**Hand-over after the visit to a mountain supply contractor**

They carry cement, fuel and timber to huts and trail crews. They want a battery drone that carries slung cargo and drops it on command. We would build 60 a year.

**What it must do**
- Carry 120 kg on the sling. The hook must hold 150 kg.
- Weigh 107.8 kg ready to fly without cargo, and hover unloaded for 62 minutes on 10.8 kW. Their charging plan rests on these figures.
- Come down under control after losing any one motor or any one battery.
- Let the pilot look ahead and straight down at the load.
- Let a helper on the ground cut the power by hand.

**What it must fit**
- Their own batteries: 66.6 V, 42 Ah, 11.2 kg, up to 400 A each. The case is 162 × 295 × 355 mm plus a handle, with a narrow guide rib on one broad side and a wide one on the other. One person must change them without tools.
- Clear landing pads 5.5 m across.
- A store bay 1.5 × 1.5 m on plan and 3.0 m high. The crew must pack and unpack the aircraft without tools.

**Conditions**
- Outdoors in rain and dust, on rough ground.
- Hard landings at 2 g without cargo, sometimes on one side first.

**Cost and our shop**
- Works cost should be about 25,000 euros without batteries.
- We are a machining and sheet-metal shop. We do no composite lay-up, and we can pay for moulds only up to about 300 mm across.

## Design

**What the load asks of the rotors**

Hovering for 62 minutes on 10.8 kW takes 11.2 kWh. One battery holds 66.6 V × 42 Ah = 2.8 kWh, so the aircraft needs four, or 44.8 kg.

I expect about 252 kg at take-off with 120 kg of cargo. Eight rotors of 56 kgf give 448 kgf, 1.78 times that.

Six rotors would also lift it. If one stops, though, the opposite one must idle to keep the balance, and nothing is left to trim with. With eight, the aircraft still balances: 45 kgf on each rotor at right angles to the dead one, 44 on its neighbours, 36 opposite and 19 on the last two, 252 in all.

The motors stand on a circle of 1,675 mm radius. Neighbours are 1,282 mm apart, so 1,255 mm rotors leave 27 mm between tips. The span is 4,605 mm.

**Folding eight arms into a store bay**

The arms must fold. From hinge to pod edge an arm measures 1,361 mm.
- Folded down, it hits the ground, because the hinge is 1,224 mm up.
- Folded sideways, the arms still cover about 2.8 m.
- Folded up, they stand inside the width of the landing gear, 2,585 mm high.

Up it is, by hand. Motors at the hinges would add cost and mass for a job done only at packing and unpacking.

Full thrust puts 549 N × 1.24 m = 681 N m on the joint, and it pushes the arm in the folding direction. A second pin 48 mm below the hinge pin would carry 14 kN with play. Instead, a threaded collar (M76 × 2) draws the arm socket's flange against the root bracket, so the pull spreads round a ring. It comes off in about ten turns, then slides on along the arm, 50 mm in all, to bare the hinge.

One sprung latch does two jobs. With the arm out, it lies in the collar's 24-tooth ratchet and stops it backing off. With the arm up, it hooks a pin in the socket and holds 95 N m, or 1.5 g on the arm. On a lever of about 20 mm that is 4.8 kN, so the latch is hardened 420 stainless.

Should a latch break, a strap round all eight raised arms holds them. It goes on 1.74 m above the ground, where the way round is 2.79 m, so it is 3 m long. The arms lean 2° inward, so it cannot slip down once it is drawn tight. The same 95 N m pushes on it with 184 N at 516 mm from the hinge, which puts 240 N in a strap rated at 2.5 kN. It comes loose with each aircraft, so the model below does not show it. The arms cannot spread inside the bay, so the strap stays on until the aircraft stands in the open, and the crew keep it at hand for the next packing.

**Arms and motors**

The arm is a bought carbon tube, 60 × 2 mm. At the socket's mouth it sees 549 N × 1.155 m on a section modulus of 5,100 mm³, or 124 MPa. The same tube in aluminium would add about 0.5 kg an arm.

Each motor drives its blades directly. Loaded hover takes an estimated 20.2 N m against 24 rated, and full thrust 36 N m, which is the motor's peak. The lower of two 6004 bearings takes the 549 N of thrust, about a ninth of its static rating of 5 kN.

The blades swing on bushes between two 7075 plates. Acetal washers as wide as the blade root take the bending from lift, and a 130 N wave spring gives about 0.8 N m of friction, twice what a folded blade's weight can put on its hinge.

**A hub that carries the sling load**

Two 7075 plates, 2.5 and 2 mm thick, stand 80 mm apart with the eight root brackets between them. Carbon plates would save about a kilogram on the lower one alone, but we cannot lay them up and the cost aim argues against buying them. Laser-cut sheet wins.

Four milled trusses tie the plates together. Four M8 bolts pass through their crossings and hold the cargo carrier. At 150 kg each bolt takes 368 N.

The release is a bought unit rated at 200 kg. A sling can lie up to 12 mm to either side of the hook's pivot, so 150 kg hanging straight down turns the hook with up to 18 N m, against its drive's 35.

**Batteries at waist height**

Batteries on top of the hub would have to be lifted, 11.2 kg each, until the handle is 1.6 m up. Two trays 625 mm above the ground put them within easy reach and leave the middle free for cargo.

The narrow rib slides down a guide that the wide rib cannot enter, so a battery goes in one way round only. A thumb screw and a latching plug finish the job.

The trays hang on two bent 6061 hoops of 50 × 1.2 mm. Sleeves stiffen the lower legs where the cross tubes are welded on. Carbon skids end in foam caps that touch the ground.

**Power that survives one fault**

Loaded hover takes 8 × 20.2 N m × 220 rad/s = 35.5 kW at the shafts, or about 610 A with losses. That empties the batteries in some 16 minutes.

Each side's two batteries meet in an 800 A switch, so either switch can carry the hover alone. Three batteries can give 1,200 A.

Copper rings in the hub feed each arm through its own 200 A fuse. The wires run inside the arm tube, with a coil of slack in the root bracket: folding takes 44 mm and at least 50 is there. A stop button under the tail opens both switches on the ground. In flight the controller holds them shut.

With the rotors turning, nobody may reach for that button, so the helper also carries a hand-held radio stop, paired with the aircraft's radio. On the ground the controller answers it by stopping the motors and opening both switches. In flight it ignores it.

**What our shop can make**

- **Canopy:** at 770 mm it is far beyond our moulds, so it is vacuum-formed from ASA and trimmed. Forming still needs a tool of that width, more than we can pay for as a mould, so either a supplier's price must settle it or the canopy must be split.
- **Pod shells, landing tees and switch housings:** all fit within 300 mm and are moulded. The pods need 480 of each shell a year.
- **Trays and carrier:** folded 5052 sheet.
- **Joints, mounts and motor bodies:** turned and milled. Their inside corners suit ordinary cutters.
- **Bought:** motor kits, speed controllers, blades, camera and release.

**Building and servicing it**

Each arm is bonded, pinned and hinged to its bracket on the bench. The brackets, trusses and copper rings go onto the upper plate, the wiring is drawn in, and the lower plate closes the hub. Carrier, landing gear and avionics follow, then pods and propellers.

In service, eight screws free the canopy, and a belly cover opens onto the copper rings. A pod cover comes off with four screws.

**Check against the brief**

- **120 kg cargo:** met on thrust near sea level, at 1.78 times take-off weight; in the thinner air at the huts, to be tested.
- **Hook for 150 kg:** to be tested. The release is rated at 200 kg, but the carrier that holds it must still be proof-loaded. The drop on command must be tried with a swinging load, which can turn the hook with more than 18 N m.
- **107.8 kg ready to fly:** missed. The parts add up to 124 kg and the wiring to about 8 more.
- **62 minutes on 10.8 kW:** missed. At 132 kg, hover takes about 15.6 kW and empties the batteries in 43 minutes; the controller lands at 10% of charge, after about 39. There is no cheap way to take 24 kg off, so we must ask the contractor whether the charging plan can work with 132 kg and 39 minutes.
- **One motor lost:** to be tested. The balance exists, but 45 kgf needs about 29 N m, above the motor's rating, so the pilot must land soon.
- **One battery lost:** met on current, 1,200 A against 610.
- **View ahead and down:** met ahead; the view of the load is to be tested. The camera tilts from 20° up to 90° down, but it hangs 345 mm in front of the hook and cannot look back, so it needs a long sling to see the load.
- **Power cut from the ground:** met with the rotors at rest; with them turning, to be tested. The button is reached under blades that turn about 1.26 m above the ground and sweep 2.3 m out from the middle, so the helper uses the radio stop from beyond them. The test must show that the controller obeys it on the ground and ignores it in flight.
- **Their batteries, changed without tools:** no tools are needed, but the lift is to be tried with one of theirs. With the arms out, a handle 24 mm high passes about 17 mm under an arm as a battery is lifted over the tray's wall. That height is assumed; if theirs is too tall to pass, the wall must be lowered.
- **5.5 m pad:** met, at 4,605 mm.
- **Store bay:** met, at 1,340 × 1,290 × 2,585 mm. No tools are needed, but eight collars of ten turns take patience.
- **2 g landing:** to be tested, one skid first, once the hoops' bending at clamps and welds has been calculated.
- **Rough ground:** to be tested. Between the foam caps the skids clear flat ground by only 14 mm, so stones can strike the carbon; if they damage it, the skids need a guard.
- **Rain and dust:** to be tested. The canopy is gasketed and the pods drain, but only the speed controllers and motor bearings are sealed, so it must not go under water.
- **25,000 euros:** not costed; parts and shop hours must be added up before release. Sheet hub plates and hand-folded arms serve it.

Three places need watching:
- A hand-tight collar gives only about 1 kN of preload, so its thread works with every change of lift. A fatigue test must set when collar and bracket are replaced.
- The latch's notch sees an estimated 980 MPa against a yield of 1,200. The strap round the raised arms holds them if it breaks, so it must go on whenever they are up.
- The motor mount's ribs, 3 mm thick and 6 at the neck, may come close to their fatigue strength in fast, loaded flight. They must be thickened by a fatigue calculation and proved on a rig, which adds weight.

Ribs thicker than that are not in the model below yet, because their size waits for the calculation. I would hold its release for the ribs, the costing, the canopy's tool, the contractor's answer and all the tests named above.

design.py (build123d, millimetres) builds the pieces and their assembly, and ends with product, the parts list, where each made piece names the folder of its shop programs. Its other words: bodies: what moves as one, the first standing still; joins: how the copies of a body hold; joints: a tree, each at 0 in the pose drawn; stops: copies that meet at the end of a range; couples: gears, screws, belts and cables; springs: their two ends; cables: drawn only; order: each copy with the way it comes from, and how far; show: about six seconds of the product at work; carries: the load of its use; yearly: how many are made in a year; spec: the ratings, loads, sizes and flows of such a product; drives: what moves each axis; tools: tool points with their payload; balances: it walks, flies, swims or balances; tolerances: datums, sizes and fits that matter, by piece. Part 1 of 4:

FILE: design.py
"""Eight-arm heavy transport drone with folding arms and blades, four plug-in packs and a cargo release."""
import functools
from math import atan2, cos, degrees, hypot, radians, sin, tan

from build123d import *


# ---- Layout. The nose points to -y; hub, root and pod heights count from the arms' axis.
ARM_Z, MOTOR_R, JOINT_R = 1200, 1675, 435
ARM_ANGLES = [22.5 + 45 * k for k in range(8)]
LOBE_ANGLES = [45 * k for k in range(8)]
ROTOR_ANGLES = [106, 87, 93, 74, 85, 78, 102, 95]
CLEAR = {3: 3.4, 4: 4.5, 5: 5.5, 6: 6.6, 8: 9, 12: 12.5, 16: 16.2}  # ISO 273 clearance holes; panel holes from 12
CLINCH = {4: (5.4, 7.9, 2), 6: (8.7, 11, 4), 8: (10.5, 12.7, 5.5)}  # self-clinching nuts: shank, body and height
PITCH = {3: 0.5, 4: 0.7, 5: 0.8, 6: 1, 8: 1.25, 12: 1, 16: 1}  # coarse, and fine from 12
LEAD_IN, PIN_PRESS = 0.5, 0.02

HUB_HALF, UPPER_T, LOWER_T = 40, 2.5, 2
DECK_Z, BELLY_Z = HUB_HALF + UPPER_T, -HUB_HALF - LOWER_T
UPPER_FLAT, LOWER_FLAT, FINGER_R = 300, 383, 397
WINDOW_D, WINDOW_R = 56, 200  # cable windows in the upper plate
# Four zigzag trusses cross between the plates, and lead the slung load and the legs' loads to the root brackets
TRUSS_Y, TRUSS_W, TRUSS_BAR, TRUSS_FOOT, TRUSS_THREAD = 140, 12, 3.5, 14, 14
FOOT_DEPTH, STEEP_FOOT_DEPTH, LONG_TRUSS_END, CROSS_TRUSS_END = 12, 19, 250, 248
BELLY_D, BELLY_COVER_D, BELLY_SCREW_R, BELLY_T = 224, 262, 122, 0.8
STOP_D, BELLY_STOP, CANOPY_STOP = 7.1, 4, 6  # M4 standoffs: the covers' screws seat on them, not on the foam
BELLY_GAP, LEDGE_GAP, RIM_GAP = BELLY_STOP - LOWER_T, CANOPY_STOP - UPPER_T, 3.5
BELLY_FOAM, LEDGE_FOAM, RIM_FOAM = 3, 5, 5  # the gaskets as cut; each is squeezed by about a third
FEED_D, FEED_CABLE, FEED_HOLES = 22, 16, [(x, y) for x in (-218, 218) for y in (15, -15)]
CAMERA_LEAD, LEAD_HOLE_D, BELLY_GROMMET_D, BELLY_DRAIN = (0, -345), 10, FEED_D, (4, [(70, 0)])
AERIALS, BUTTON = [(-356, 0), (356, 0)], [(0, 345)]  # under the side lobes and the tail
SIDE_FOAM, SIDE_FOAM_FROM, SIDE_FOAM_W = 6, 309, 12  # between each root bracket and the canopy

# ---- Busbar rings: radius of the holes, and length of the insulators
PLUS_RING, MINUS_RING, RING_W, RING_T = (92, 24), (58, 44), 20, 3
POST_ANGLES, FEED_ANGLES, FEED_PAD_D, POST_D, POST_THREAD = [45, 135, 225, 315], [0, 180], 28, 16, 9.5
ARM_LUG, FUSE_LUG, FEED_LUG = (12, 1.5, 8, 26, 6), (12, 1.5, 14, 42, 6), (19, 4, 18, 45, 8)  # the palm's width and thickness, the barrel, the reach, the screw
FEED_LUG_TURNS, ARM_LUG_TURNS = (8, -12), (0, -20)  # each minus lead passes beside the plus screws
SEMS = {6: (12, 12, 1.5), 8: (16, 16, 2)}  # terminal screws: length, and the washer's diameter and thickness

# ---- Canopy: the profile across a lobe as (distance from the centre, height, corner radius)
CANOPY_T, CANOPY_EDGE, CANOPY_LIP, LIP_COVE, RIM_Z = 1.7, 6, 5, 0.7, -HUB_HALF + RIM_GAP
SKIRT, SHOULDER, HOLLOW, BROW, CROWN = (380, RIM_Z), (374, 58, 9), (272, 66, 14), (200, 122, 16), (95, 135, 120)
SCOOP_R, SCOOP_HALF, SCOOP_DRAFT, SCOOP_Z = 275, 49, 12, DECK_Z + LEDGE_GAP + CANOPY_T
NOTCH_R, NOTCH_HALF, CANOPY_SCREW_R = 297, 42, 244
MAST_Y, MAST_Z, MAST_WELL, MAST_H, MAST_D = -285, 76, 29, 100, 14
VENT_D, VENT_PITCH = 6, 11
VENT_MESH, MAST_PLATE = (50, 38, 0.3), (52, 2)  # inside the canopy
LAMP_Z, LAMP_W, LAMP_H, LAMP_T, LAMP_EYES, LAMP_SCREWS = 10, 130, 54, 8, 42, 22
ANTENNA_D, ANTENNA_H = 115, 24

# ---- Arm root; x counts outward from the joint face
TUBE_D, TUBE_WALL, TUBE_GRIP = 60, 2, 80
BLOCK_BACK, BLOCK_FRONT, BLOCK_HALF, BLOCK_WALL, BLOCK_FACE, BOSS_D = -142, -35, 40, 3, 6, 12
BLOCK_BOLTS = [(x, y) for x in (-135, -92, -49) for y in (-33.5, 33.5)]
BLOCK_THREAD, INNER_R = 14, 6.5
DOWEL_SLEEVES, DOWEL_SLEEVE, DOWEL_SEAT = [BLOCK_BOLTS[0], BLOCK_BOLTS[-1]], (8, 6.3, 5), 3  # round two upper screws; they aim the arm
BLOCK_WINDOW = (-92, 70, 38, 10.5)  # x, length, height and corner radius of the window through the side walls
WAY_D, WAY_TOP, WAY_CHAMFER = 63, 13, 1  # the cables' way under the hinge
PIN_X, PIN_Z, PIN_D, PIN_L, BUSH_D = -16, 24, 8, 40, 10
TONGUE_W, TONGUE_R, TONGUE_PLAY, SLOT_BACK, RELIEF_R = 20, 9, 0.1, -25.5, 3.2
CHEEK_Z, CHEEK_BACK, CHEEK_BEVEL, FOLD = 18, -25, 30, 92
# The collar is a union nut: it screws onto the bracket's nose, and its shoulder draws the socket's flange against the nose's end
THREAD_D, THREAD_P, THREAD_FROM, THREAD_TO, RELIEF_D, PILOT_D, PILOT_PLAY = 76, 2, -30, -9, 73, 73.7, 0.1  # M76 x 2
FLANGE_T, SOCKET_D, SOCKET_L, GLUE_GAP, CROSS_PIN_X, CROSS_PIN_D, CROSS_PIN_L = 10, 65, 85, 0.2, 79, 5, 70
PIN_SLEEVE = (8, CROSS_PIN_D + 0.2, 54)  # nylon, on the cross pin inside the tube, so that the loom never lies on steel
SOCKET_FLOOR, FLOOR_POCKET_D, SOCKET_HOLE, SOCKET_HOLE_Z, SOCKET_GROMMET = 3, 48, 28, -5, 22
COLLAR_FROM, COLLAR_TO, COLLAR_D, COLLAR_FLATS, COLLAR_AF, FLATS_FROM = -28, 71, 87, 12, 84.4, -14
SHOULDER_T, SHOULDER_BORE, TAIL_BORE, COLLAR_TRAVEL, COLLAR_MARK = 5, 65.4, 80.6, 50, (58, 6, 0.8)
RATCHET_TEETH, RATCHET_L, RATCHET_R, RATCHET_HALF, RATCHET_RAMP = 24, 4.5, 39.8, 3.2, 36  # on the collar's rim; the latch lies in them
END_RING_FROM, END_RING_D, END_RING_BORE, END_LAND_D, END_LAND_L = FLANGE_T + SHOULDER_T + COLLAR_TRAVEL, 74, 65.3, 80, 6
O_RING, O_RING_GROOVE = (77, 2), (77.2, 2.65)  # wipes the collar's bore and holds the collar where it is pushed to

# ---- Hardened latch on each finger. Arm spread, its belly locks the collar's ratchet; arm raised, its tooth hooks the socket's striker pin
LATCH_X, LATCH_Z, LATCH_T, LATCH_LIFT, LATCH_PIN_D, LATCH_PIN_L, LATCH_BORE, SMALL_R = -52, 49.5, 6, 11, 5, 24, 5.2, 1.6
LATCH_BACK, LATCH_TAIL, LATCH_NOSE, LATCH_BELLY, TOOTH_Z, TOOTH_UNDERCUT, TOOTH_PLAY = 56.5, -84, -9.5, 41.4, 43.4, 12, 0.5
NOTCH_FILLET, TOOTH_LAND = 2.6, 1.6
LATCH_BLOCK_FROM, LATCH_BLOCK_TO, LATCH_BLOCK_W, LATCH_BLOCK_TOP, LATCH_FLOOR, LATCH_PLAY = -75, -40, 28, 54, 44.5, 0.4
LATCH_SCREWS = [(-60, -8.5), (-60, 8.5)]
SPRING_X, SPRING_D, SPRING_WIRE, SPRING_L, SPRING_FREE, SPRING_COILS = -65, 8, 0.8, 10, 13.5, 4
STRIKER_X, STRIKER_Z, STRIKER_SEAT_D, STRIKER_DEPTH, STRIKER_SLOT = 5.5, 28.5, 6, LATCH_PIN_L + 1, (-2, 26, 7, 22)  # the slot's ends, width and floor

# ---- Motor mount; x counts outward from the motor's axis
CLAMP_FROM, CLAMP_L, CLAMP_HALF, CLAMP_SCREW_Y, CLAMP_GAP = -185, 32, 55, 42, 0.75
CLAMP_TO, TUBE_END = CLAMP_FROM + CLAMP_L, CLAMP_FROM + TUBE_GRIP
CLAMP_X = CLAMP_FROM + CLAMP_L / 2
TUBE_L = MOTOR_R + TUBE_END - JOINT_R - FLANGE_T
SADDLE_Z, SADDLE_BEVEL, CAP_Z, CAP_DIP, CAP_SEAT_Z = -44, 16, 52, 7, 12
CAP_RECESS, CAP_RECESS_Z, CAP_RECESS_DEPTH = (18, 40, 4.2), 26, 7  # in the cap's outer face, at each screw
CAP_SLOT, CAP_SLOT_DEPTH = (10, 34, 5), 1  # in the cap's top, between the screws
SADDLE_POCKET, SADDLE_POCKET_Z = (24, 15, 6.5), -21  # under each screw, with a wall left to the clamp's hollow
CLAMP_HOLLOW = (17, 66, 6.5)  # between the two lands that grip the tube, in cap and saddle
SADDLE_FLOOR, SADDLE_THREAD, COVER_THREAD, CAP_ROOF, CAP_COUNTERBORE = -34, 15, 9, 42, 15
CAP_L, SPOT_FACE = CLAMP_L - 0.5, (11, 1)  # the spot face seats the anti-twist screw
NECK_HALF, NECK_WALL, NECK_HOLE, NECK_FILLET, NECK_WINDOW = 33, 3, 34, 10.5, (-130, 30, 58)
TABLE_Z, TABLE_T, WING_FROM, WING_TO, WING_HALF = 22, 4, 28, 86, 63
RIB_T, RIB_Z, RIB_TO, MOUNT_POST_D = 3, -8, 5, 10
RIB_ROOT_T, RIB_FILLET, TOE_T, TOE_Z, TOE_TO = 6, 4, 4, 8, 27  # each rib thickens and blends into the neck, and its low toe runs on past the motor's outer screw
COVER_SCREWS = [(x, y) for x in (-72, 0) for y in (-28, 28)]
MOTOR_SCREWS = [(x, y) for x in (-22, 22) for y in (-22, 22)]
ESC_X, ESC_SIZE, ESC_SCREW_Y, ESC_EAR_T, ESC_FEET, PAD_T = 58, (54, 100, 30), 57, 3, 0.8, 1  # the feet leave the pad squeezed by a fifth
ESC_PLUG_L, ESC_PLUG_D, ESC_PLUG_DEPTH, ESC_PLUG_Y, ESC_PLUG_Z, ESC_PLUG_NOSES = 22, 13, 12, 10, -3, (11, 10)  # plus and minus differ
LAMP_BOARD_X, LAMP_BOARD, LAMP_BOARD_SCREW_Y, LAMP_PLUG, LAMP_BOARD_T = 66, (20, 72), 30, (-4, -18), 1.2
BEZEL_SCREWS = [(-72, -14), (-72, 14)]

# ---- Pod shells
POD_HALF, POD_CORNER, POD_NECK, POD_WALL, POD_DRAFT = 105, 50, 53, 1.6, 2
POD_SEAM, POD_KNEE, POD_FLOOR, POD_TUCK, NECK_END = 8, -60, -76, 14, CLAMP_TO + 0.5
BEZEL_LAND, BEZEL_TOP, BEZEL_TUCK, RING_D, RING_TOP, BEZEL_HOLE = POD_SEAM + 2, TABLE_Z + POD_WALL, 10, 184, 38, 82
HUMP_TO, LENS_ANGLE, LENS_T, WELL_D = -96, 104, 1.5, 13
SIDE_VENT_D, SIDE_VENT = 6, (-40, -6)  # in each side of the cover, under the seam
PHASE_SLOT, LAMP_LEAD_HOLE = (32, 71, 32, 12), (22, -60, 8)
# Cooling air comes in under the speed controller, rises through bezel and stator, and is thrown out of the bell's windows.
AIR_SLOT, AIR_SLOTS = (6, 80), [(26 + 11 * k, 0) for k in range(5)]  # they drain the pod too
AIR_HOLE_D, AIR_HOLES = 34, [(-46, -52), (-46, 52), (-6, -64), (-6, 64)]

BEARING = (20, 42, 12)  # 6004
SPIGOT_D, SPIGOT_L, HUB_D, SHOULDER_D, FOOT_D = 46, 3, 48, 37, 76
STACK_Z, STACK_L, STACK_D, STACK_BORE, STACK_SLOTS, END_TURNS = 41, 24, 168, 132, 36, 5
RIM_T, LEDGE_D, LEDGE_T, SPOKE_T, COLUMN_D = 2, 137, 2, 4, 12
LOWER_BEARING_Z, UPPER_BEARING_Z = TABLE_Z, 54
PRELOAD_SPRING = (41, 35, 1.5)  # wave spring under the upper bearing: outside, bore and fitted height
CARRIER_TOP = UPPER_BEARING_Z + BEARING[2]
MAGNET_BORE, MAGNET_D, MAGNET_L = 169.2, 179, STACK_L + 2
BELL_D, BELL_Z, BELL_TOP, BELL_BEVEL, BELL_T, BELL_BOSS_D, BELL_BOSS_Z = 184, 39, 75, 9, 2, 90, 87
SHAFT_SEAT_D, SHAFT_HEAD_D, SHAFT_HEAD_T, SHAFT_BORE, SHAFT_THREAD, HEAD_BORE, HEAD_BORE_Z = 25, 34, 3, 13, 18, 18, 70
SPACER_BORE, RETAINER_HOLE, FOOT_THREAD = 20.2, 8.4, 14
RETAINER_T, BOSS_HUB_D, BOSS_SPOKE = 3, 37, 11
BELL_WINDOW, BELL_WINDOWS = [(52, 10, INNER_R), (78, 26, INNER_R)], 4  # half of a wedge in the crown

# ---- Blade clamp and blades
PIVOT_X, ROTOR_D, ROOT_R, ROOT_T, ROOT_L = 57.5, 1255, 21, 14, 30
# The posts stop each blade 4 degrees past square, so that a folded pair closes at its tips and clears the pairs of the neighbouring arms
BLADE_FOLD, CLAMP_POSTS, CLAMP_POST_D = 94, [(x, y) for x in (-28.5, 28.5) for y in (-22, 22)], 12.6
LOWER_CLAMP_T, UPPER_CLAMP_T, CLAMP_PAD_T, CLAMP_END_R, CLAMP_WAIST = 3, 4, 3, 27, 47
# Each root lies between two washers as wide as itself, which seat on the plates and take the lift's moment on their faces. They are picked by thickness for the end play
WASHER_D, WASHER_T, ROOT_PLAY, BLADE_BUSH_D, BLADE_BOLT_HOLE, BUSH_PILOT_D, BUSH_PILOT_L = 2 * ROOT_R, 1, 0.05, 16, 8.4, 11, 2
BLADE_LINER = (18, BLADE_BUSH_D + 0.1, 12)  # bonded in the root; it takes the blade's pull alone
BLADE_SPRING = (28, 20, 1.5)  # wave spring in a pocket of the upper plate: outside, bore and fitted height; it sets the friction
CLAMP_SPACE = ROOT_T + 2 * WASHER_T + ROOT_PLAY
SPRING_POCKET_D, SPRING_POCKET, BUSH_SEAT = BLADE_SPRING[0] + 0.6, BLADE_SPRING[2] - ROOT_PLAY, BUSH_PILOT_L + 0.3
CLAMP_POCKET, CLAMP_POCKET_DEPTH, CLAMP_SMALL_HOLE = (38, 76, 8.5), 2, (4, [(0, -18)])
CUFF_TO, CUFF_TOP, CUFF_RIVET = 56, 14.8, (47, 7, 1.4)  # the tab on each blade's root, and its rivet's place, diameter and height
CLAMP_PAD_X, CLAMP_SEAT_D, CLAMP_SEAT_Z, CLAMP_CENTRE_HOLE, SUNK_D = PIVOT_X - 16, 16, 5.2, 8, 13.5
ROOT_Z = BELL_BOSS_Z + LOWER_CLAMP_T + WASHER_T
UPPER_CLAMP_Z = BELL_BOSS_Z + LOWER_CLAMP_T + CLAMP_SPACE
CLAMP_TOP = UPPER_CLAMP_Z + UPPER_CLAMP_T
BLADE_ROWS = [  # from the pivot; leading edge's y and z; trailing edge's y and z; thickness; thickness of the edges
    (ROOT_L, ROOT_R, 0, -ROOT_R, 0, ROOT_T, ROOT_T - 1), (50, 24, 1, -33, -3, 12.5, 7), (80, 31, 3, -62, -17, 11, 2.5),
    (115, 36, 4, -90, -35, 10, 1.2), (160, 38, 5, -92, -38, 9.5, 1.2), (250, 36, 5, -78, -27, 8, 1), (350, 31, 4.5, -60, -16, 6.2, 1),
    (450, 24, 4, -41, -8, 4.4, 0.8), (535, 16, 3, -24, -3, 3, 0.8), (ROTOR_D / 2 - PIVOT_X, 10, 2.5, -15, -1, 2.2, 0.8)]

# ---- Foam blade holders. For transport each is pushed over a folded pair's tips and clipped on that arm; in flight they are stowed on the rear hoop, under the hub
HOLDER_T, HOLDER_PITCH, HOLDER_JAW, HOLDER_MOUTH, HOLDER_WALL, HOLDER_STEM = 16, 18, 48, 36, 12, 26
HOLDER_SLOT, HOLDER_SLOT_Z, HOLDER_TIPS = (100, 14), 96, 22  # the slot takes both blades 500 from their pivots

# ---- Landing frame; heights count from the floor, or along the leg from the skid
FOOT_CAP_D, FOOT_CAP_L, FOOT_CAP_END, SKID_X, SKID_L, SKID_WALL = 88, 130, 15, 525, 1260, 1.2
SKID_Z, HOOP_Y, SPLAY = FOOT_CAP_D / 2, 263, 7
HOOP_D, HOOP_WALL, HOOP_BEND, LEG_FROM = 50, 1.2, 160, 38
LEG_CLAMP_W, LEG_CLAMP_H, LEG_CLAMP_HALF, LEG_SCREW_Y, LEG_THREAD = 16, 29, 35.5, 30, 14
LEG_EAR_HALF, LEG_EAR_T, LEG_BOLT_Y, LEG_CAP_SEAT, LEG_CAP_CROWN = 47, 8, 41, 18, 12
HOOP_Z = ARM_Z + BELLY_Z - LEG_CLAMP_H
SLEEVE_D, SLEEVE_WALL, SLEEVE_FROM, SLEEVE_L, SLEEVE_BAND, SLEEVE_SEAM = 55, 2.3, 225, 345, 14, (2, 0.5)
PLUG_WELD_D, PLUG_WELD_Z = 6, SLEEVE_L - 28  # in each sleeve's front and back, under its upper band
CROSS_D, CROSS_WALL, CROSS_Z, CROSS_SOCKET_D, CROSS_SOCKET_L = 45, 1.2, 380, 50, 54
WELD_GAP, VENT_HOLE = 0.3, 4
TEE_WALL, TEE_L, TEE_H, TEE_PLAY, TEE_GAP, TEE_DRAFT, TEE_BOSS_D = 3, 100, 165, 0.2, 0.6, 2, 16
TEE_LEG_BOLTS, TEE_SKID_BOLTS, TEE_LEG_SEAT, TEE_SKID_SEAT = (65, 140), (-38, 38), 28.6, 33.6
# Each tee bolt is tightened on a crush sleeve through both shells and the tube. The sleeve is short by the shells' play and a pinch of 0.1
CRUSH_D, CRUSH_BORE, TEE_HOLE, TEE_DRAW, TEE_WASHER = 8, 5.5, 8.3, TEE_PLAY + 0.1, (15, 5.3, 1.2)
RAIL_D, RAIL_WALL, RAIL_L, RAIL_BOLT_Y, GUSSET_T = 22, 1.2, 760, 215, 3
RAIL_BUSH_D, RAIL_BOLTS = 10, [(0, -RAIL_BOLT_Y), (0, RAIL_BOLT_Y)]  # tapped bushes welded through the rails

# ---- Packs and trays
TRAY_X, TRAY_Z, TRAY_W, TRAY_L, TRAY_H, TRAY_INNER_H, TRAY_T = 574, 625, 172, 604, 200, 165, 1
TRAY_OUTER_H, TRAY_FLARE = 133, (13, 30)  # low enough to lift a pack over it under the spread arms; the flare's length and angle
TRAY_WINDOW_D, TRAY_WINDOW_Y, OUTER_WINDOW_D, OUTER_WINDOW_PITCH = 96, 56, 90, 115  # in the inner and the outer wall
# The pack's narrow rib runs down a guide's slot; its wide rib doesn't enter, so it goes in one way round only
NARROW_RIB, WIDE_RIB, PACK_RIB_Z, PACK_RIB_TAPER = 24, 60, (18, 149), 8
GUIDE_T, GUIDE_PLAY, GUIDE_MOUTH, GUIDE_EDGE, GUIDE_Z, GUIDE_NECK, GUIDE_TOP = 3, 0.6, 46, 9, 4, 104, 126
TRAY_WALL_X = TRAY_X - TRAY_W / 2
LOWER_RAIL, UPPER_RAIL = (532, TRAY_Z - RAIL_D / 2), (TRAY_WALL_X - RAIL_D / 2, 772)
OUTER_RAIL, OUTER_RAIL_L = (626, LOWER_RAIL[1]), 550  # under the tray, so that the packs' weight stands between two rails
TRAY_FLOOR_WINDOW = (15, 124, 80, 150, 20)  # under each pack: x, y, size and corner radius
TRAY_HOLE, LATCH_HOLE = 6.6, 8  # wide, for the scatter of the welded frame and the bends
FRAME_T, FRAME_LIP, FRAME_BAR = 1.5, 10, 12
PACK_W, PACK_L, PACK_H, PACK_Y, PACK_FEET, PACK_LATCH_Z, PACK_PLUG_Z = 162, 295, 355, 151, 4, 95, 310
PLUG_SIZE, PLUG_DEPTH, PLUG_POLES, PACK_CABLE, DATA_CABLE = (40, 62, 30), 16, (-14, 14), 13, 5  # the data pins lie between the poles
FINGER_WELL, LID_PADS, LID_DRAINS = (104, 112, 22), (36, 86, 30, 52, 9), (-40, 40)  # the well under the handle; a pad's x, y, width, length and height; the notches that drain the well

# ---- Load carrier
CARRIER_HALF, CARRIER_L, CARRIER_FLOOR_Z, FLOOR_T, FLOOR_LIP, SIDE_T = 147, 320, 765, 1.2, 30, 2
CARRIER_TOP_Z = ARM_Z + BELLY_Z
SIDE_H = CARRIER_TOP_Z - CARRIER_FLOOR_Z + FLOOR_LIP
SIDE_Z = CARRIER_TOP_Z - SIDE_H / 2
PANEL_Y, PANEL_H, PANEL_T, PANEL_LIP = 60, 382, 1, 22
PANEL_SCREW_H, PANEL_SCREW_Z, PANEL_HOLE = 13, 165, 5  # the panels unscrew, to reach release, switches and belly cover
LOAD_PLATE, LOAD_PLATE_T, HEAD_HOLE_D = (22, 28), 4, 12  # under each load bolt, out to the bend of the side's flange
PANEL_Z = CARRIER_FLOOR_Z + 1 + PANEL_H / 2
FLOOR_BOLT_Y, FLOOR_BOLT_H = 115, 19
BEARER_Y, BEARER_W, BEARER_T, BEARER_H, BEARER_HALF = 43, 50, 2, FLOOR_LIP - FLOOR_T, CARRIER_HALF - FLOOR_T - 0.15  # two channels under the floor carry the release
FLOOR_BOLTS = (-FLOOR_BOLT_Y, -BEARER_Y, BEARER_Y, FLOOR_BOLT_Y)
HOUSING_Z, HOUSING_HALF, HOUSING_WALL, HOUSING_SCREW_Y, HOUSING_DRAFT = 935, 100, 1.8, 109, 2
RUB_STRIP, RUB_STRIP_AT, HOUSING_EAR = (30, 160, 3), (72, 15), (18, 2.5)
HOUSING_FEED_X, HOUSING_FEED_Z, LEAD_BUSH_D = 15, 125.2, 18
HOUSING_PROFILE = [(-10, -118), (70, -115, 25), (126, -85, 25), (126, 10, 30), (100, 122, 20), (-10, 126)]
PACK_LEAD_Y, PACK_LEAD_Z, SWITCH_SIZE, SWITCH_SCREW_Z = (-57, -30, 30, 57), -30, (84, 150, 124), 45
DATA_LEADS, DATA_BUSH_D = [(-44, -52), (44, -52)], 9  # where each pack's data lead enters the housing
RELEASE_SIZE, RELEASE_SCREWS = (90, 108, 80), [(x, y) for x in (-30, 30) for y in (-BEARER_Y, BEARER_Y)]
HOOK_Z, HOOK_T, HOOK_PIN_D, HOOK_THROAT, HOOK_SLOT, HOOK_OPEN = -45, 12, 12, 30, (64, 34), 70
JAW_FROM, JAW_TO = 16, 31  # the case's jaw; it laps the shut hook's tip on both sides

# ---- Camera and avionics
CAMERA_Y, CAMERA_DROP, CAMERA_BASE_D, CAMERA_SCREW_X, BALL_D, BALL_DROP, YOKE_HALF = -345, 56, 64, 22, 86, 58, 62
CONTROLLER, POWER_MODULE, RADIO = (55, 75, 20), (44, 70, 22), (64, 90, 22)
POWER_MODULES, RADIO_X, DAMPER_T = [(-68, 0), (-118, 0)], 108, 4
HUB_BOARD, HUB_BOARD_Y, HUB_BOARD_HOLES, STANDOFF_D, STANDOFF_H, BOARD_T = (150, 64), 106, (140, 54), 4.2, 8, 1.6
BOARD_PLUGS, BOARD_PLUG_Y, BOARD_INLET_X = [54, 18, -18, -54, -54, -18, 18, 54], 18, -24  # each arm's plug, and the supply's; the controller's is in the middle


# ================================================================ Drawing aids

def polar(r, angle):
    return r * cos(radians(angle)), r * sin(radians(angle))


def corners(size):
    return [(x * size[0] / 2, y * size[1] / 2) for x in (-1, 1) for y in (-1, 1)]


def level(z):
    return Plane.XY.offset(z)


def across(x):
    """The plane square to x, drawn in y and z."""
    return Plane.YZ.offset(x)


def side(y):
    """The plane square to y, drawn in x and z; it faces -y."""
    return Plane.XZ.offset(-y)


def figure(points, plane=Plane.XY):
    """A closed outline through (u, v) or (u, v, corner radius)."""
    with BuildSketch(plane) as sketch:
        with BuildLine():
            Polyline(*[p[:2] for p in points], close=True)
        make_face()
        for u, v, *radius in points:
            if radius:
                fillet(sketch.vertices().sort_by_distance((u, v, 0))[0], radius[0])
    return sketch.sketch


def discs(d, points=((0, 0),), plane=Plane.XY):
    with BuildSketch(plane) as sketch:
        with Locations(*points):
            Circle(d / 2)
    return sketch.sketch


def panes(w, h, radius=0, points=((0, 0),), plane=Plane.XY):
    with BuildSketch(plane) as sketch:
        with Locations(*points):
            if not radius:
                Rectangle(w, h)
            elif 2 * radius >= min(w, h):
                SlotOverall(max(w, h), min(w, h), rotation=90 * (h > w))
            else:
                RectangleRounded(w, h, radius)
    return sketch.sketch


def mirrored(points):
    """An outline from its half on the +v side."""
    return points + [(u, -v, *r) for u, v, *r in reversed(points)]


def inset(points, by):
    """The outline of a counter-clockwise polygon with each side moved inward; round corners keep their centres."""
    moved = []
    for a, b, c in zip(points[-1:] + points, points, points[1:] + points[:1]):
        p, q = (Vector(n[0] - m[0], n[1] - m[1]).normalized() for m, n in ((a, b), (b, c)))
        shift = Vector(-p.Y - q.Y, p.X + q.X) * (by / (1 + p.dot(q)))
        moved.append((b[0] + shift.X, b[1] + shift.Y, *[r - by if p.cross(q).Z > 0 else r + by for r in b[2:]]))
    return moved


def bore(d, points, plane, depth):
    """Holes from a face into the piece that is being built."""
    extrude(discs(d, points, plane), amount=-depth, mode=Mode.SUBTRACT)


def turned(profile):
    """A piece turned about z from its (radius, z) profile."""
    with BuildPart() as piece:
        revolve(figure(profile, Plane.XZ), Axis.Z)
    return piece.part


def creases(part):
    """The edges where two faces meet at more than 30 degrees."""
    normals = {}
    for face in part.faces():
        for edge in face.edges():
            normals.setdefault(edge, []).append(face.normal_at(edge @ 0.5))
    return [edge for edge, pair in normals.items() if pair[0].get_angle(pair[-1]) > 30]


def inside_corners(face):
    """The corners of a straight-sided face at which a mill leaves its radius."""
    def between_sides(corner):
        sides = [edge.center() - corner.center() for edge in face.edges() if corner in edge.vertices()]
        return corner.center() + (sides[0].normalized() + sides[1].normalized()) / 10
    return [corner for corner in face.vertices() if not face.is_inside(between_sides(corner))]


def ring(d, hole, length):
    with BuildPart() as piece:
        extrude(discs(d), amount=length)
        bore(hole, [(0, 0)], level(length), length)
    return piece.part


def flare_section(t, length, lean):
    """A bend about the origin, from an upright wall on its -x side, and the straight lip beyond it."""
    with BuildSketch() as flare:
        Circle(2 * t)
        Circle(t, mode=Mode.SUBTRACT)
        add(figure([(0, 0), polar(3 * t, 180 - lean), (-3 * t, 0)]), mode=Mode.INTERSECT)
        with Locations(Rot(0, 0, -lean) * Pos(-2 * t, 0)):
            Rectangle(t, length, align=(Align.MIN, Align.MIN))
    return flare.sketch


def folded(size, t, flanges, holes=(), windows=(), flares=()):
    """Sheet on z = 0, its outside size given, with flanges bent up at a radius of one thickness.
    flanges: {direction in degrees: (height, [(along, height, d), ...])}; holes: (x, y, d); windows: (x, y, w, h, radius);
    flares: {direction: (length, angle)}, bent outward from a flange's top."""
    half = [size[k] / 2 - 2 * t * any(a % 180 == 90 * k for a in flanges) for k in (0, 1)]
    with BuildPart() as piece:
        extrude(panes(2 * half[0], 2 * half[1]), amount=t)
        for angle, (height, bolts) in flanges.items():
            k, turn = angle // 90 % 2, Rot(0, 0, angle)
            edge, reach = half[k], half[1 - k] - t * (half[1 - k] < size[1 - k] / 2)
            with BuildSketch(Plane(turn * Plane.XZ.location)):
                with Locations((edge, 2 * t)):
                    Circle(2 * t)
                    Circle(t, mode=Mode.SUBTRACT)
                    Rectangle(2 * t, 2 * t, align=(Align.MIN, Align.MAX), mode=Mode.INTERSECT)
                with Locations((edge + t, 2 * t)):
                    Rectangle(t, height - 2 * t, align=(Align.MIN, Align.MIN))
                if angle in flares:
                    length, lean = flares[angle]
                    with Locations(Pos(edge + 3 * t, height)):
                        add(flare_section(t, length, lean))
            extrude(amount=reach, both=True)
            for along, up, d in bolts:
                bore(d, [(along, up)], Plane(turn * across(edge + 2 * t).location), t)
        for x, y, d in holes:
            bore(d, [(x, y)], level(t), t)
        for x, y, w, h, radius in windows:
            extrude(panes(w, h, radius, [(x, y)]), amount=t, mode=Mode.SUBTRACT)
    return piece.part


def round_hub(points, angles=ARM_ANGLES):
    """Points of one arm's frame, repeated round the hub."""
    return [polar(hypot(x, y), a + degrees(atan2(y, x))) for a in angles for x, y in points]


# ================================================================ Hub

PLATE_BOLTS = round_hub([(JOINT_R + x, y) for x, y in BLOCK_BOLTS])
CANOPY_SCREWS = round_hub([(CANOPY_SCREW_R, 0)])
BELLY_SCREWS = round_hub([(BELLY_SCREW_R, 0)])
RING_POSTS = [polar(r, a) for r, _ in (PLUS_RING, MINUS_RING) for a in POST_ANGLES]
BOARD_POSTS = [(x, y + HUB_BOARD_Y) for x, y in corners(HUB_BOARD_HOLES)]
TRUSS_X, SHARED_BOLT_Y = round_hub([(JOINT_R + BLOCK_BOLTS[2][0], BLOCK_BOLTS[2][1])], ARM_ANGLES[1:2])[0]  # a bracket's screw that holds a leg saddle too
CARRIER_BOLTS = corners((2 * TRUSS_X, 2 * TRUSS_Y))  # the load mount: four M8, through the trusses' crossings
SHARED_BOLTS, LEG_CLAMPS = corners((2 * TRUSS_X, 2 * SHARED_BOLT_Y)), corners((2 * TRUSS_X, 2 * HOOP_Y))
LEG_BOLTS = SHARED_BOLTS + corners((2 * TRUSS_X, 2 * (HOOP_Y - LEG_BOLT_Y)))
LOWER_BOLTS = [(x, y) for x, y in PLATE_BOLTS if hypot(abs(x) - TRUSS_X, abs(y) - SHARED_BOLT_Y) > 1]
DOWEL_HOLES = round_hub([(JOINT_R + x, y) for x, y in DOWEL_SLEEVES])
LATCH_HOLES = round_hub([(JOINT_R + x, y) for x, y in LATCH_SCREWS])
# Half of each truss as its nodes: how far from the middle, and at which plate (1 the upper, -1 the lower)
LONG_NODES = [(0, 1), (TRUSS_Y / 2, -1), (TRUSS_Y, 1), (HOOP_Y - LEG_BOLT_Y, -1), (LONG_TRUSS_END, 1)]
CROSS_NODES = [(0, 1), (0, -1), (TRUSS_X / 2, 1), (TRUSS_X, -1), (CROSS_TRUSS_END, 1), (CROSS_TRUSS_END, -1)]
CAMERA_SCREWS = [(x, CAMERA_Y) for x in (-CAMERA_SCREW_X, CAMERA_SCREW_X)]


def lobe_edge(flat, y):
    """How far out along an arm, at y beside it, the lobe's side at that distance from the centre lies."""
    return (flat - y * sin(radians(22.5))) / cos(radians(22.5))


def both_ways(along):
    return sorted({-along, along})


def truss_screws(plate):
    """Where the trusses are screwed to a plate, but for the load bolts and the leg saddles' screws."""
    return ([(x, y) for x in both_ways(TRUSS_X) for along, at_plate in LONG_NODES if at_plate == plate and along not in (TRUSS_Y, HOOP_Y - LEG_BOLT_Y) for y in both_ways(along)]
            + [(x, y) for y in both_ways(TRUSS_Y) for along, at_plate in CROSS_NODES if at_plate == plate and along != TRUSS_X for x in both_ways(along)])


UPPER_TRUSS_SCREWS, LOWER_TRUSS_SCREWS = truss_screws(1), truss_screws(-1)


def make_upper_plate():
    finger = [(lobe_edge(UPPER_FLAT, BLOCK_HALF), -BLOCK_HALF), (FINGER_R, -BLOCK_HALF), (FINGER_R, BLOCK_HALF), (lobe_edge(UPPER_FLAT, BLOCK_HALF), BLOCK_HALF)]
    with BuildPart() as plate:
        extrude(figure([(*p, 4) for p in round_hub(finger)]), amount=UPPER_T)
        for d, points in ((CLEAR[6], PLATE_BOLTS + RING_POSTS + UPPER_TRUSS_SCREWS + LATCH_HOLES), (DOWEL_SLEEVE[0] + PIN_PRESS, DOWEL_HOLES), (CLEAR[8], CARRIER_BOLTS), (STOP_D, CANOPY_SCREWS),
                          (STANDOFF_D, BOARD_POSTS), (WINDOW_D, round_hub([(WINDOW_R, 0)]))):
            bore(d, points, level(UPPER_T), UPPER_T)
    return plate.part


def make_lower_plate():
    half = (LOWER_FLAT - FINGER_R * cos(radians(22.5))) / sin(radians(22.5))
    with BuildPart() as plate:
        extrude(figure([(*p, 10) for p in round_hub([(FINGER_R, -half), (FINGER_R, half)])]), amount=LOWER_T)
        for d, points in ((CLEAR[6], LOWER_BOLTS + LEG_BOLTS + LOWER_TRUSS_SCREWS), (CLEAR[8], CARRIER_BOLTS), (STOP_D, BELLY_SCREWS), (CLEAR[4], CAMERA_SCREWS),
                          (BELLY_D, [(0, 0)]), (FEED_D, FEED_HOLES), (LEAD_HOLE_D, [CAMERA_LEAD]), (CLEAR[12], AERIALS), (CLEAR[16], BUTTON)):
            bore(d, points, level(LOWER_T), LOWER_T)
    return plate.part


def truss_outline(nodes, crossing):
    """Bars from node to node, a foot at each node, and a post of half the height where the other truss crosses."""
    def foot_depth(along):
        steep = sum(abs(along - other) < HUB_HALF for other, _ in nodes) > 1
        return HUB_HALF if along == crossing else STEEP_FOOT_DEPTH if steep else FOOT_DEPTH
    with BuildSketch() as outline:
        for s in (-1, 1):
            for bar in zip(nodes, nodes[1:]):
                for (along, plate), (other, _) in (bar, bar[::-1]):
                    node, depth = (s * along, plate * HUB_HALF), foot_depth(along)
                    SlotCenterPoint((s * (along + other) / 2, 0), node, TRUSS_BAR)
                    add(panes(TRUSS_FOOT, depth, points=[(node[0], node[1] - plate * depth / 2)]))
                    if along not in (other, crossing):
                        web = [node, (node[0], node[1] - plate * depth), (node[0] + s * (other - along) * depth / (2 * HUB_HALF), node[1] - plate * depth)]
                        add(figure(web[::1 if s * plate * (other - along) > 0 else -1]))
        Rectangle(4 * nodes[-1][0], 2 * HUB_HALF, mode=Mode.INTERSECT)
        fillet(inside_corners(outline.face()), RELIEF_R)
    return outline.sketch


def truss_holes(nodes, crossing):
    """Place, plate, diameter and depth: a load bolt's hole at each crossing, and a thread in every other foot."""
    return [(x, plate, *((CLEAR[8], HUB_HALF) if along == crossing else (6, TRUSS_THREAD))) for along, plate in nodes for x in both_ways(along)]


def truss(nodes, crossing):
    with BuildPart() as piece:
        extrude(truss_outline(nodes, crossing), amount=TRUSS_W / 2, both=True)
        for x, plate, d, depth in truss_holes(nodes, crossing):
            bore(d, [(x, 0)], Plane((0, plate * HUB_HALF, 0), (1, 0, 0), (0, plate, 0)), depth)
    return piece.part


def make_long_truss():
    return truss(LONG_NODES, TRUSS_Y)


def make_cross_truss():
    return truss(CROSS_NODES, TRUSS_X)


def make_belly_cover():
    with BuildPart() as cover:
        extrude(discs(BELLY_COVER_D), amount=BELLY_T)
        for d, points in ((CLEAR[4], BELLY_SCREWS), (BELLY_GROMMET_D, [(0, 0)]), BELLY_DRAIN):
            bore(d, points, level(BELLY_T), BELLY_T)
    return cover.part


def make_belly_gasket():
    with BuildPart() as gasket:
        add(ring(BELLY_COVER_D, BELLY_D, BELLY_FOAM))
        bore(STOP_D + 0.4, BELLY_SCREWS, level(BELLY_FOAM), BELLY_FOAM)
    return gasket.part


def make_rim_gasket():  # under the skirt of each lobe
    with BuildPart() as gasket:
        extrude(panes(10, 212, 2), amount=RIM_FOAM)
    return gasket.part


def make_notch_gasket():  # a dam under the whole ledge of each scoop
    with BuildPart() as gasket:
        with BuildSketch():
            SlotCenterPoint((NOTCH_HALF, 0), (0, 0), 2 * SCOOP_HALF - 4)
            SlotCenterPoint((NOTCH_R - SCOOP_R + NOTCH_HALF, 0), (NOTCH_R - SCOOP_R, 0), 2 * NOTCH_HALF, mode=Mode.SUBTRACT)
        extrude(amount=LEDGE_FOAM)
        split(bisect_by=across(SIDE_FOAM_FROM - SCOOP_R), keep=Keep.BOTTOM)
        bore(STOP_D + 0.4, [(CANOPY_SCREW_R - SCOOP_R, 0)], level(LEDGE_FOAM), LEDGE_FOAM)
    return gasket.part


def make_side_gasket():  # on each side of a root bracket, along the canopy's ledge and down its skirt
    foot, top = RIM_FOAM - HUB_HALF, DECK_Z + LEDGE_FOAM
    low, high = (lobe_edge(flat - CANOPY_T, BLOCK_HALF) for flat in (SKIRT[0], SHOULDER[0]))
    with BuildPart() as gasket:
        extrude(figure([(SIDE_FOAM_FROM, top), (SIDE_FOAM_FROM, top - SIDE_FOAM_W), (high - SIDE_FOAM_W, top - SIDE_FOAM_W, 4), (low - SIDE_FOAM_W, foot), (low, foot), (high, top, 6)]), amount=SIDE_FOAM)
    return gasket.part


def busbar(r):
    with BuildPart() as bar:
        add(ring(2 * r + RING_W, 2 * r - RING_W, RING_T))
        extrude(discs(FEED_PAD_D, [polar(r, a) for a in FEED_ANGLES]), amount=RING_T)
        for d, angles in ((CLINCH[6][0], ARM_ANGLES), (CLINCH[8][0], FEED_ANGLES), (CLEAR[6], POST_ANGLES)):
            bore(d, [polar(r, a) for a in angles], level(RING_T), RING_T)
    return bar.part


def make_plus_busbar():
    return busbar(PLUS_RING[0])


def make_minus_busbar():
    return busbar(MINUS_RING[0])


def insulator(length):
    with BuildPart() as post:
        with BuildSketch():
            RegularPolygon(POST_D / 2, 6)
        extrude(amount=length)
        for z in (length, POST_THREAD):
            bore(6, [(0, 0)], level(z), POST_THREAD)
    return post.part


def lug(w, t, d, reach, size):
    neck = w / 2 + 4
    with BuildPart() as piece:
        extrude(panes(w + neck, w, w / 2, [(neck / 2, 0)]), amount=-t)
        extrude(discs(d, [(0, -d / 2)], across(neck)), amount=reach - neck)
        bore(CLEAR[size], [(0, 0)], Plane.XY, t)
    return piece.part


def make_grommet(hole, cable, t):  # push-in type: a flange on the near side, a conical lip on the far one
    r = hole / 2
    return turned([(cable / 2, -2), (r + 3, -2), (r + 3, 0), (r, 0), (r, t), (r + 0.8, t), (r - 0.5, t + 2.5), (cable / 2, t + 2.5)])


# ================================================================ Canopy

def canopy_profile(points, under):
    """The section through two opposite lobes, that far under the skin, run on below the rim."""
    lean = (SKIRT[0] - SHOULDER[0]) / (SHOULDER[1] - SKIRT[1])
    half = [(SKIRT[0] + 20 * lean, RIM_Z - 20), *points]
    return inset(half + [(-u, v, *r) for u, v, *r in reversed(half)], under)


def hollow_profile(half, z, draft, under, radius):
    """Half the section of a drafted hollow with its floor at z, made wider by the depth under the skin."""
    foot = half + under * tan(radians(45 - draft / 2))
    return [(0, z - under), (foot, z - under, radius + under), (foot + 120 * tan(radians(draft)), z - under + 120), (0, z - under + 120)]


@functools.cache
def canopy_body(under):
    """The canopy as a solid, that far under its skin."""
    reach = 2 * SKIRT[0]
    with BuildPart() as nose:
        extrude(figure(canopy_profile([SHOULDER, BROW, CROWN], under), Plane.YZ), amount=reach, both=True)
        extrude(figure([(0, 0), polar(reach, 247.5), polar(reach, 292.5)]), amount=reach, both=True, mode=Mode.INTERSECT)
    with BuildPart() as lobes:
        for k, angle in enumerate(LOBE_ANGLES[:4]):
            section = figure(canopy_profile([SHOULDER, HOLLOW, BROW, CROWN], under), Plane(Rot(0, 0, angle) * Plane.XZ.location))
            extrude(section, amount=reach, both=True, mode=Mode.INTERSECT if k else Mode.ADD)
        extrude(figure([(0, 0), polar(reach, 247.5), polar(reach, 292.5)]), amount=reach, both=True, mode=Mode.SUBTRACT)
    with BuildPart() as scoop:
        wall = hollow_profile(SCOOP_HALF, SCOOP_Z, SCOOP_DRAFT, under, 3)
        revolve(figure(wall, Plane.YZ), Axis.Z, 180)
        extrude(figure(wall[1:3] + [(-u, v, *r) for u, v, *r in wall[2:0:-1]], Plane.YZ), amount=reach / 3, dir=(1, 0, 0))
    well = turned(hollow_profile(MAST_WELL, MAST_Z, 20, under, 3))
    with BuildPart() as body:
        add([lobes.part, nose.part])
        with PolarLocations(SCOOP_R, 8, ARM_ANGLES[0]):
            add(scoop.part, mode=Mode.SUBTRACT)
        with Locations((0, MAST_Y)):
            add(well, mode=Mode.SUBTRACT)
        fillet([e for e in creases(body.part) if e.center().Z > RIM_Z - 15], CANOPY_EDGE - under)
    return body.part


NOSE_LEAN = degrees(atan2(SKIRT[0] - SHOULDER[0], SHOULDER[1] - SKIRT[1]))
NOSE = Plane((0, -SKIRT[0] + (LAMP_Z - RIM_Z) * tan(radians(NOSE_LEAN)), LAMP_Z), (1, 0, 0), (0, -cos(radians(NOSE_LEAN)), sin(radians(NOSE_LEAN))))
NOSE_HOLES = [(CLEAR[4], [(-LAMP_SCREWS, 0), (LAMP_SCREWS, 0)]), (LEAD_HOLE_D, [(0, 0)])]
VENT_FACES = [Plane((s * (HOLLOW[0] + BROW[0]) / 2, 0, (HOLLOW[1] + BROW[1]) / 2), (0, 1, 0), (s * (BROW[1] - HOLLOW[1]), 0, HOLLOW[0] - BROW[0])) for s in (-1, 1)]
VENTS = [(i * VENT_PITCH, j * VENT_PITCH) for i in (-1.5, -0.5, 0.5, 1.5) for j in (-1, 0, 1)]


CANOPY_HOLES = [(level(SCOOP_Z), CLEAR[4], CANOPY_SCREWS), (level(MAST_Z), CLEAR[12], [(0, MAST_Y)]), *[(NOSE, *holes) for holes in NOSE_HOLES], *[(face, VENT_D, VENTS) for face in VENT_FACES]]


def lip_outline(width=CANOPY_LIP, z=RIM_Z):
    with BuildSketch(level(z)) as outline:
        RegularPolygon(SKIRT[0] + width, len(LOBE_ANGLES), major_radius=False, rotation=ARM_ANGLES[0])
    return outline.sketch

def make_canopy():
    with BuildPart() as trim:
        extrude(discs(3 * SKIRT[0], plane=level(RIM_Z)), amount=-30)
        with BuildSketch(level(RIM_Z)):
            with PolarLocations(NOTCH_R + 100, 8, ARM_ANGLES[0]):
                SlotCenterToCenter(200, 2 * NOTCH_HALF)
        extrude(amount=SCOOP_Z - RIM_Z + 10)
        for face, d, points in CANOPY_HOLES:
            extrude(discs(d, points, face.offset(1)), amount=-2 * CANOPY_T)
    outside, inside = canopy_body(0), canopy_body(CANOPY_T)
    with BuildPart() as canopy:
        add(outside)
        extrude(lip_outline(), amount=CANOPY_T)
        extrude(lip_outline(LIP_COVE, RIM_Z + CANOPY_T), amount=2 * LIP_COVE, taper=45)
        add([inside, trim.part], mode=Mode.SUBTRACT)
    return canopy.part


# The studs are M12 x 1, and their bore passes the antenna lead's plug (JST GH, 4 poles)
MAST_THREAD, MAST_STUD, MAST_RELIEF, MAST_BORE, MAST_SOCKET, MAST_SEAT, MAST_WALL = 12, 13, (10.5, 2.5), 8, MAST_D + 0.1, 5, 1
MAST_FOOT = [(16, 0), (16, 5), (10, 8), (10, 15), (8, 17)]
MAST_HEAD = [(20, 0), (20, 3), (8.5, 13), (8, 17)]
MAST_STUD_PROFILE = [(MAST_RELIEF[0] / 2, -MAST_STUD), (MAST_THREAD / 2, 0.75 - MAST_STUD), (MAST_THREAD / 2, -MAST_RELIEF[1]), (MAST_RELIEF[0] / 2, -MAST_RELIEF[1]), (MAST_RELIEF[0] / 2, 0)]
MAST_L = MAST_H - 2 * MAST_SEAT


def mast_end(profile):
    """A socket for the mast's tube with a hollow stud under it."""
    return turned(MAST_STUD_PROFILE + profile + [(MAST_SOCKET / 2, profile[-1][1]), (MAST_SOCKET / 2, MAST_SEAT), (MAST_BORE / 2, MAST_SEAT), (MAST_BORE / 2, -MAST_STUD)])


def make_mast_foot():
    return mast_end(MAST_FOOT)


def make_mast_head():
    return mast_end(MAST_HEAD)


def make_mast_tube():
    return ring(MAST_D, MAST_D - 2 * MAST_WALL, MAST_L)


def make_mast_plate():  # backs the canopy under the mast
    return ring(MAST_PLATE[0], CLEAR[12], MAST_PLATE[1])


def make_vent_mesh():
    with BuildPart() as mesh:
        extrude(panes(*VENT_MESH[:2], 4), amount=-VENT_MESH[2])
    return mesh.part


def make_antenna():
    r = ANTENNA_D / 2
    return turned([(MAST_THREAD / 2, 0), (r - 22, 0), (r, 10), (r, ANTENNA_H - 7), (r - 3, ANTENNA_H - 7), (r - 3, ANTENNA_H - 2, 3), (20, ANTENNA_H), (0, ANTENNA_H), (0, MAST_STUD + 2), (MAST_THREAD / 2, MAST_STUD + 2)])


def make_nose_lamp():
    with BuildPart() as lamp:
        extrude(panes(LAMP_W, LAMP_H, LAMP_H / 2), amount=LAMP_T)
        chamfer(lamp.edges().group_by(Axis.Z)[-1], 3)
        bore(30, [(-LAMP_EYES, 0), (LAMP_EYES, 0)], level(LAMP_T), 3)
        bore(7, [(0, 0)], level(LAMP_T), 1.5)
        bore(4, NOSE_HOLES[0][1], level(6.5), 6.5)
    return lamp.part


def make_nose_lens():
    return turned([(0, 0), (15, 0), (15, 3), (9, 6, 14), (0, 6)])


# ================================================================ Arm root

def revolve_about_x(profile):
    """Adds what a (radius, x) profile sweeps to the piece that is being built."""
    revolve(figure([(x, r) for r, x in profile]), Axis.X)


BLOCK_INSIDE, BOSS_Y, BEVEL_RUN = BLOCK_FRONT - BLOCK_FACE, BLOCK_HALF - BOSS_D - 0.5, (HUB_HALF - PIN_Z) * tan(radians(CHEEK_BEVEL))
NOSE_PROFILE = [(RELIEF_D / 2, BLOCK_FRONT), (RELIEF_D / 2, THREAD_FROM), (THREAD_D / 2, THREAD_FROM), (THREAD_D / 2, THREAD_TO - (THREAD_D - PILOT_D) / 2),
                (PILOT_D / 2, THREAD_TO), (PILOT_D / 2, -LEAD_IN), (PILOT_D / 2 - LEAD_IN, 0)]
CHEEK_BEVEL_PLAN = [(0, PIN_Z), (1, PIN_Z), (1, HUB_HALF), (-BEVEL_RUN, HUB_HALF)]


def bracket_plan():
    """Two side walls with three screw bosses each, and the front wall."""
    wall, half = BLOCK_HALF - BLOCK_WALL, BOSS_D / 2
    back, middle, front = sorted({x for x, _ in BLOCK_BOLTS})
    room = [(BLOCK_BACK - 1, BOSS_Y), (back + half, BOSS_Y, 3), (back + half + 8, wall, INNER_R), (middle - half - 8, wall, INNER_R), (middle - half, BOSS_Y, 3),
            (middle + half, BOSS_Y, 3), (middle + half + 8, wall, INNER_R), (front - half - 8, wall, INNER_R), (front - half, BOSS_Y, 3), (BLOCK_INSIDE, BOSS_Y, INNER_R)]
    with BuildSketch() as plan:
        add(figure(mirrored([(BLOCK_BACK, BLOCK_HALF), (BLOCK_FRONT, BLOCK_HALF)])))
        add(figure(mirrored(room)), mode=Mode.SUBTRACT)
    return plan.sketch


def cable_way():
    """The way through the nose, in y and z; it keeps clear of the hinge."""
    with BuildSketch() as way:
        Circle(WAY_D / 2)
        split(bisect_by=Plane.ZX.offset(WAY_TOP), keep=Keep.BOTTOM)
        fillet(way.vertices().group_by(Axis.Y)[-1], INNER_R)
    return way.sketch


def tongue_slot():
    slot = TONGUE_W / 2 + TONGUE_PLAY
    with BuildSketch() as plan:
        add(figure(mirrored([(SLOT_BACK, slot), (-2, slot), (2, slot + 1.5), (2 * RELIEF_R + 2, slot + 1.5)])))
        with Locations((SLOT_BACK + 2, slot - 2), (SLOT_BACK + 2, 2 - slot)):
            Circle(RELIEF_R)
    return plan.sketch


def cheek_flats():
    """Flats outside the cheeks, where the pin goes in."""
    with BuildSketch() as flats:
        for s in (-1, 1):
            add(figure([(CHEEK_BACK, s * PIN_L / 2, RELIEF_R), (2 * RELIEF_R, s * PIN_L / 2), (2 * RELIEF_R, s * BLOCK_HALF), (CHEEK_BACK, s * BLOCK_HALF)][::s]))
    return flats.sketch


def make_root_bracket():
    with BuildPart() as bracket:
        extrude(bracket_plan(), amount=HUB_HALF, both=True)
        revolve_about_x([(0, BLOCK_FRONT), *NOSE_PROFILE, (0, 0)])
        extrude(across(0) * cable_way(), amount=BLOCK_INSIDE - INNER_R, dir=(1, 0, 0), mode=Mode.SUBTRACT)
        chamfer(bracket.faces().sort_by(Axis.X)[-1].inner_wires()[0].edges(), WAY_CHAMFER)
        extrude(level(0) * tongue_slot(), amount=HUB_HALF, dir=(0, 0, 1), mode=Mode.SUBTRACT)
        extrude(level(CHEEK_Z) * cheek_flats(), amount=HUB_HALF, dir=(0, 0, 1), mode=Mode.SUBTRACT)
        extrude(figure(CHEEK_BEVEL_PLAN, Plane.XZ), amount=BLOCK_HALF, both=True, mode=Mode.SUBTRACT)
        extrude(panes(*BLOCK_WINDOW[1:], [(BLOCK_WINDOW[0], 0)], Plane.XZ), amount=BLOCK_HALF, both=True, mode=Mode.SUBTRACT)
        bore(PIN_D - PIN_PRESS, [(PIN_X, PIN_Z)], side(-BLOCK_HALF), 2 * BLOCK_HALF)
        bore(6, BLOCK_BOLTS, level(HUB_HALF), BLOCK_THREAD)
        bore(6, BLOCK_BOLTS, level(BLOCK_THREAD - HUB_HALF), BLOCK_THREAD)
        bore(DOWEL_SLEEVE[0] - PIN_PRESS, DOWEL_SLEEVES, level(HUB_HALF), DOWEL_SEAT + LEAD_IN)
    return bracket.part


SOCKET_R = (TUBE_D + GLUE_GAP) / 2
SOCKET_PROFILE = [(PILOT_D / 2 - LEAD_IN, 0), (PILOT_D / 2, LEAD_IN), (PILOT_D / 2, FLANGE_T - LEAD_IN), (PILOT_D / 2 - LEAD_IN, FLANGE_T), (SOCKET_D / 2, FLANGE_T),
                  (SOCKET_D / 2, SOCKET_L - LEAD_IN), (SOCKET_D / 2 - LEAD_IN, SOCKET_L)]
SOCKET_BORE = [(SOCKET_R + LEAD_IN, SOCKET_L), (SOCKET_R, SOCKET_L - LEAD_IN), (SOCKET_R, FLANGE_T), (FLOOR_POCKET_D / 2, FLANGE_T), (FLOOR_POCKET_D / 2, SOCKET_FLOOR)]


def striker_slot():
    """Where the latch's nose enters the raised arm."""
    start, end, width, floor = STRIKER_SLOT
    return panes(end - start, width, width / 2, [((start + end) / 2, 0)], level(floor))


def make_arm_socket():
    with BuildPart() as socket:
        revolve_about_x(SOCKET_PROFILE + SOCKET_BORE + [(0, SOCKET_FLOOR), (0, 0)])
        with BuildSketch(Plane.XZ):
            with Locations((PIN_X, PIN_Z)):
                Circle(TONGUE_R)
                Rectangle(-PIN_X, 2 * TONGUE_R, align=(Align.MIN, Align.CENTER))
                Circle(BUSH_D / 2, mode=Mode.SUBTRACT)
        extrude(amount=TONGUE_W / 2, both=True)
        bore(SOCKET_HOLE, [(0, SOCKET_HOLE_Z)], across(SOCKET_FLOOR), SOCKET_FLOOR)
        bore(CROSS_PIN_D - PIN_PRESS, [(CROSS_PIN_X, 0)], side(-SOCKET_D), 2 * SOCKET_D)
        extrude(striker_slot(), amount=PILOT_D / 2, mode=Mode.SUBTRACT)
        bore(LATCH_PIN_D - PIN_PRESS, [(STRIKER_X, STRIKER_Z)], side(LATCH_PIN_L / 2 - STRIKER_DEPTH), STRIKER_DEPTH)
        bore(STRIKER_SEAT_D, [(STRIKER_X, STRIKER_Z)], side(LATCH_PIN_L / 2), SOCKET_D)
    return socket.part


SHOULDER_TO, CORE_R = FLANGE_T + SHOULDER_T, (PILOT_D + PILOT_PLAY) / 2
COLLAR_THREAD_TO = THREAD_TO + 2 * THREAD_P
COLLAR_PROFILE = [(COLLAR_D / 2 - 0.3, COLLAR_FROM), (COLLAR_D / 2, COLLAR_FROM + 0.3), (COLLAR_D / 2, COLLAR_TO - 5), (COLLAR_D / 2 - 2, COLLAR_TO)]
COLLAR_TAIL = [(TAIL_BORE / 2 + 0.4, COLLAR_TO), (TAIL_BORE / 2, COLLAR_TO - 1.2), (TAIL_BORE / 2, SHOULDER_TO), (SHOULDER_BORE / 2, SHOULDER_TO)]
COLLAR_MOUTH = [(THREAD_D / 2 + 0.2, COLLAR_FROM), (THREAD_D / 2, COLLAR_FROM + 0.2), (THREAD_D / 2, COLLAR_THREAD_TO), (CORE_R, COLLAR_THREAD_TO), (CORE_R, FLANGE_T),
                (SHOULDER_BORE / 2 + LEAD_IN, FLANGE_T), (SHOULDER_BORE / 2, FLANGE_T + LEAD_IN)]


def ratchet_gaps():
    """In y and z. Each gap's steep flank meets the latch when the collar backs off; its ramp lifts the latch as the collar is tightened."""
    rise = COLLAR_D / 2 - RATCHET_R
    gap = figure([(RATCHET_HALF, COLLAR_D / 2), (-RATCHET_HALF - rise / tan(radians(RATCHET_RAMP)), COLLAR_D / 2), (-RATCHET_HALF, RATCHET_R, SMALL_R), (RATCHET_HALF, RATCHET_R, SMALL_R)])
    with BuildSketch() as gaps:
        with PolarLocations(0, RATCHET_TEETH):
            add(gap)
    return gaps.sketch


def make_lock_collar():
    mark_x, mark_d, mark_depth = COLLAR_MARK
    with BuildPart() as collar:
        revolve_about_x(COLLAR_PROFILE + COLLAR_TAIL + COLLAR_MOUTH[::-1])
        with BuildSketch(across(FLATS_FROM)):
            Circle(COLLAR_D)
            RegularPolygon(COLLAR_AF / 2, COLLAR_FLATS, major_radius=False, rotation=180 / COLLAR_FLATS, mode=Mode.SUBTRACT)
        extrude(amount=COLLAR_TO - FLATS_FROM, mode=Mode.SUBTRACT)
        extrude(across(COLLAR_FROM) * ratchet_gaps(), amount=RATCHET_L, dir=(1, 0, 0), mode=Mode.SUBTRACT)
        bore(mark_d, [(mark_x, 0)], level(COLLAR_AF / 2), mark_depth)  # to count the turns by
    return collar.part


O_RING_X = END_RING_FROM + END_LAND_L / 2
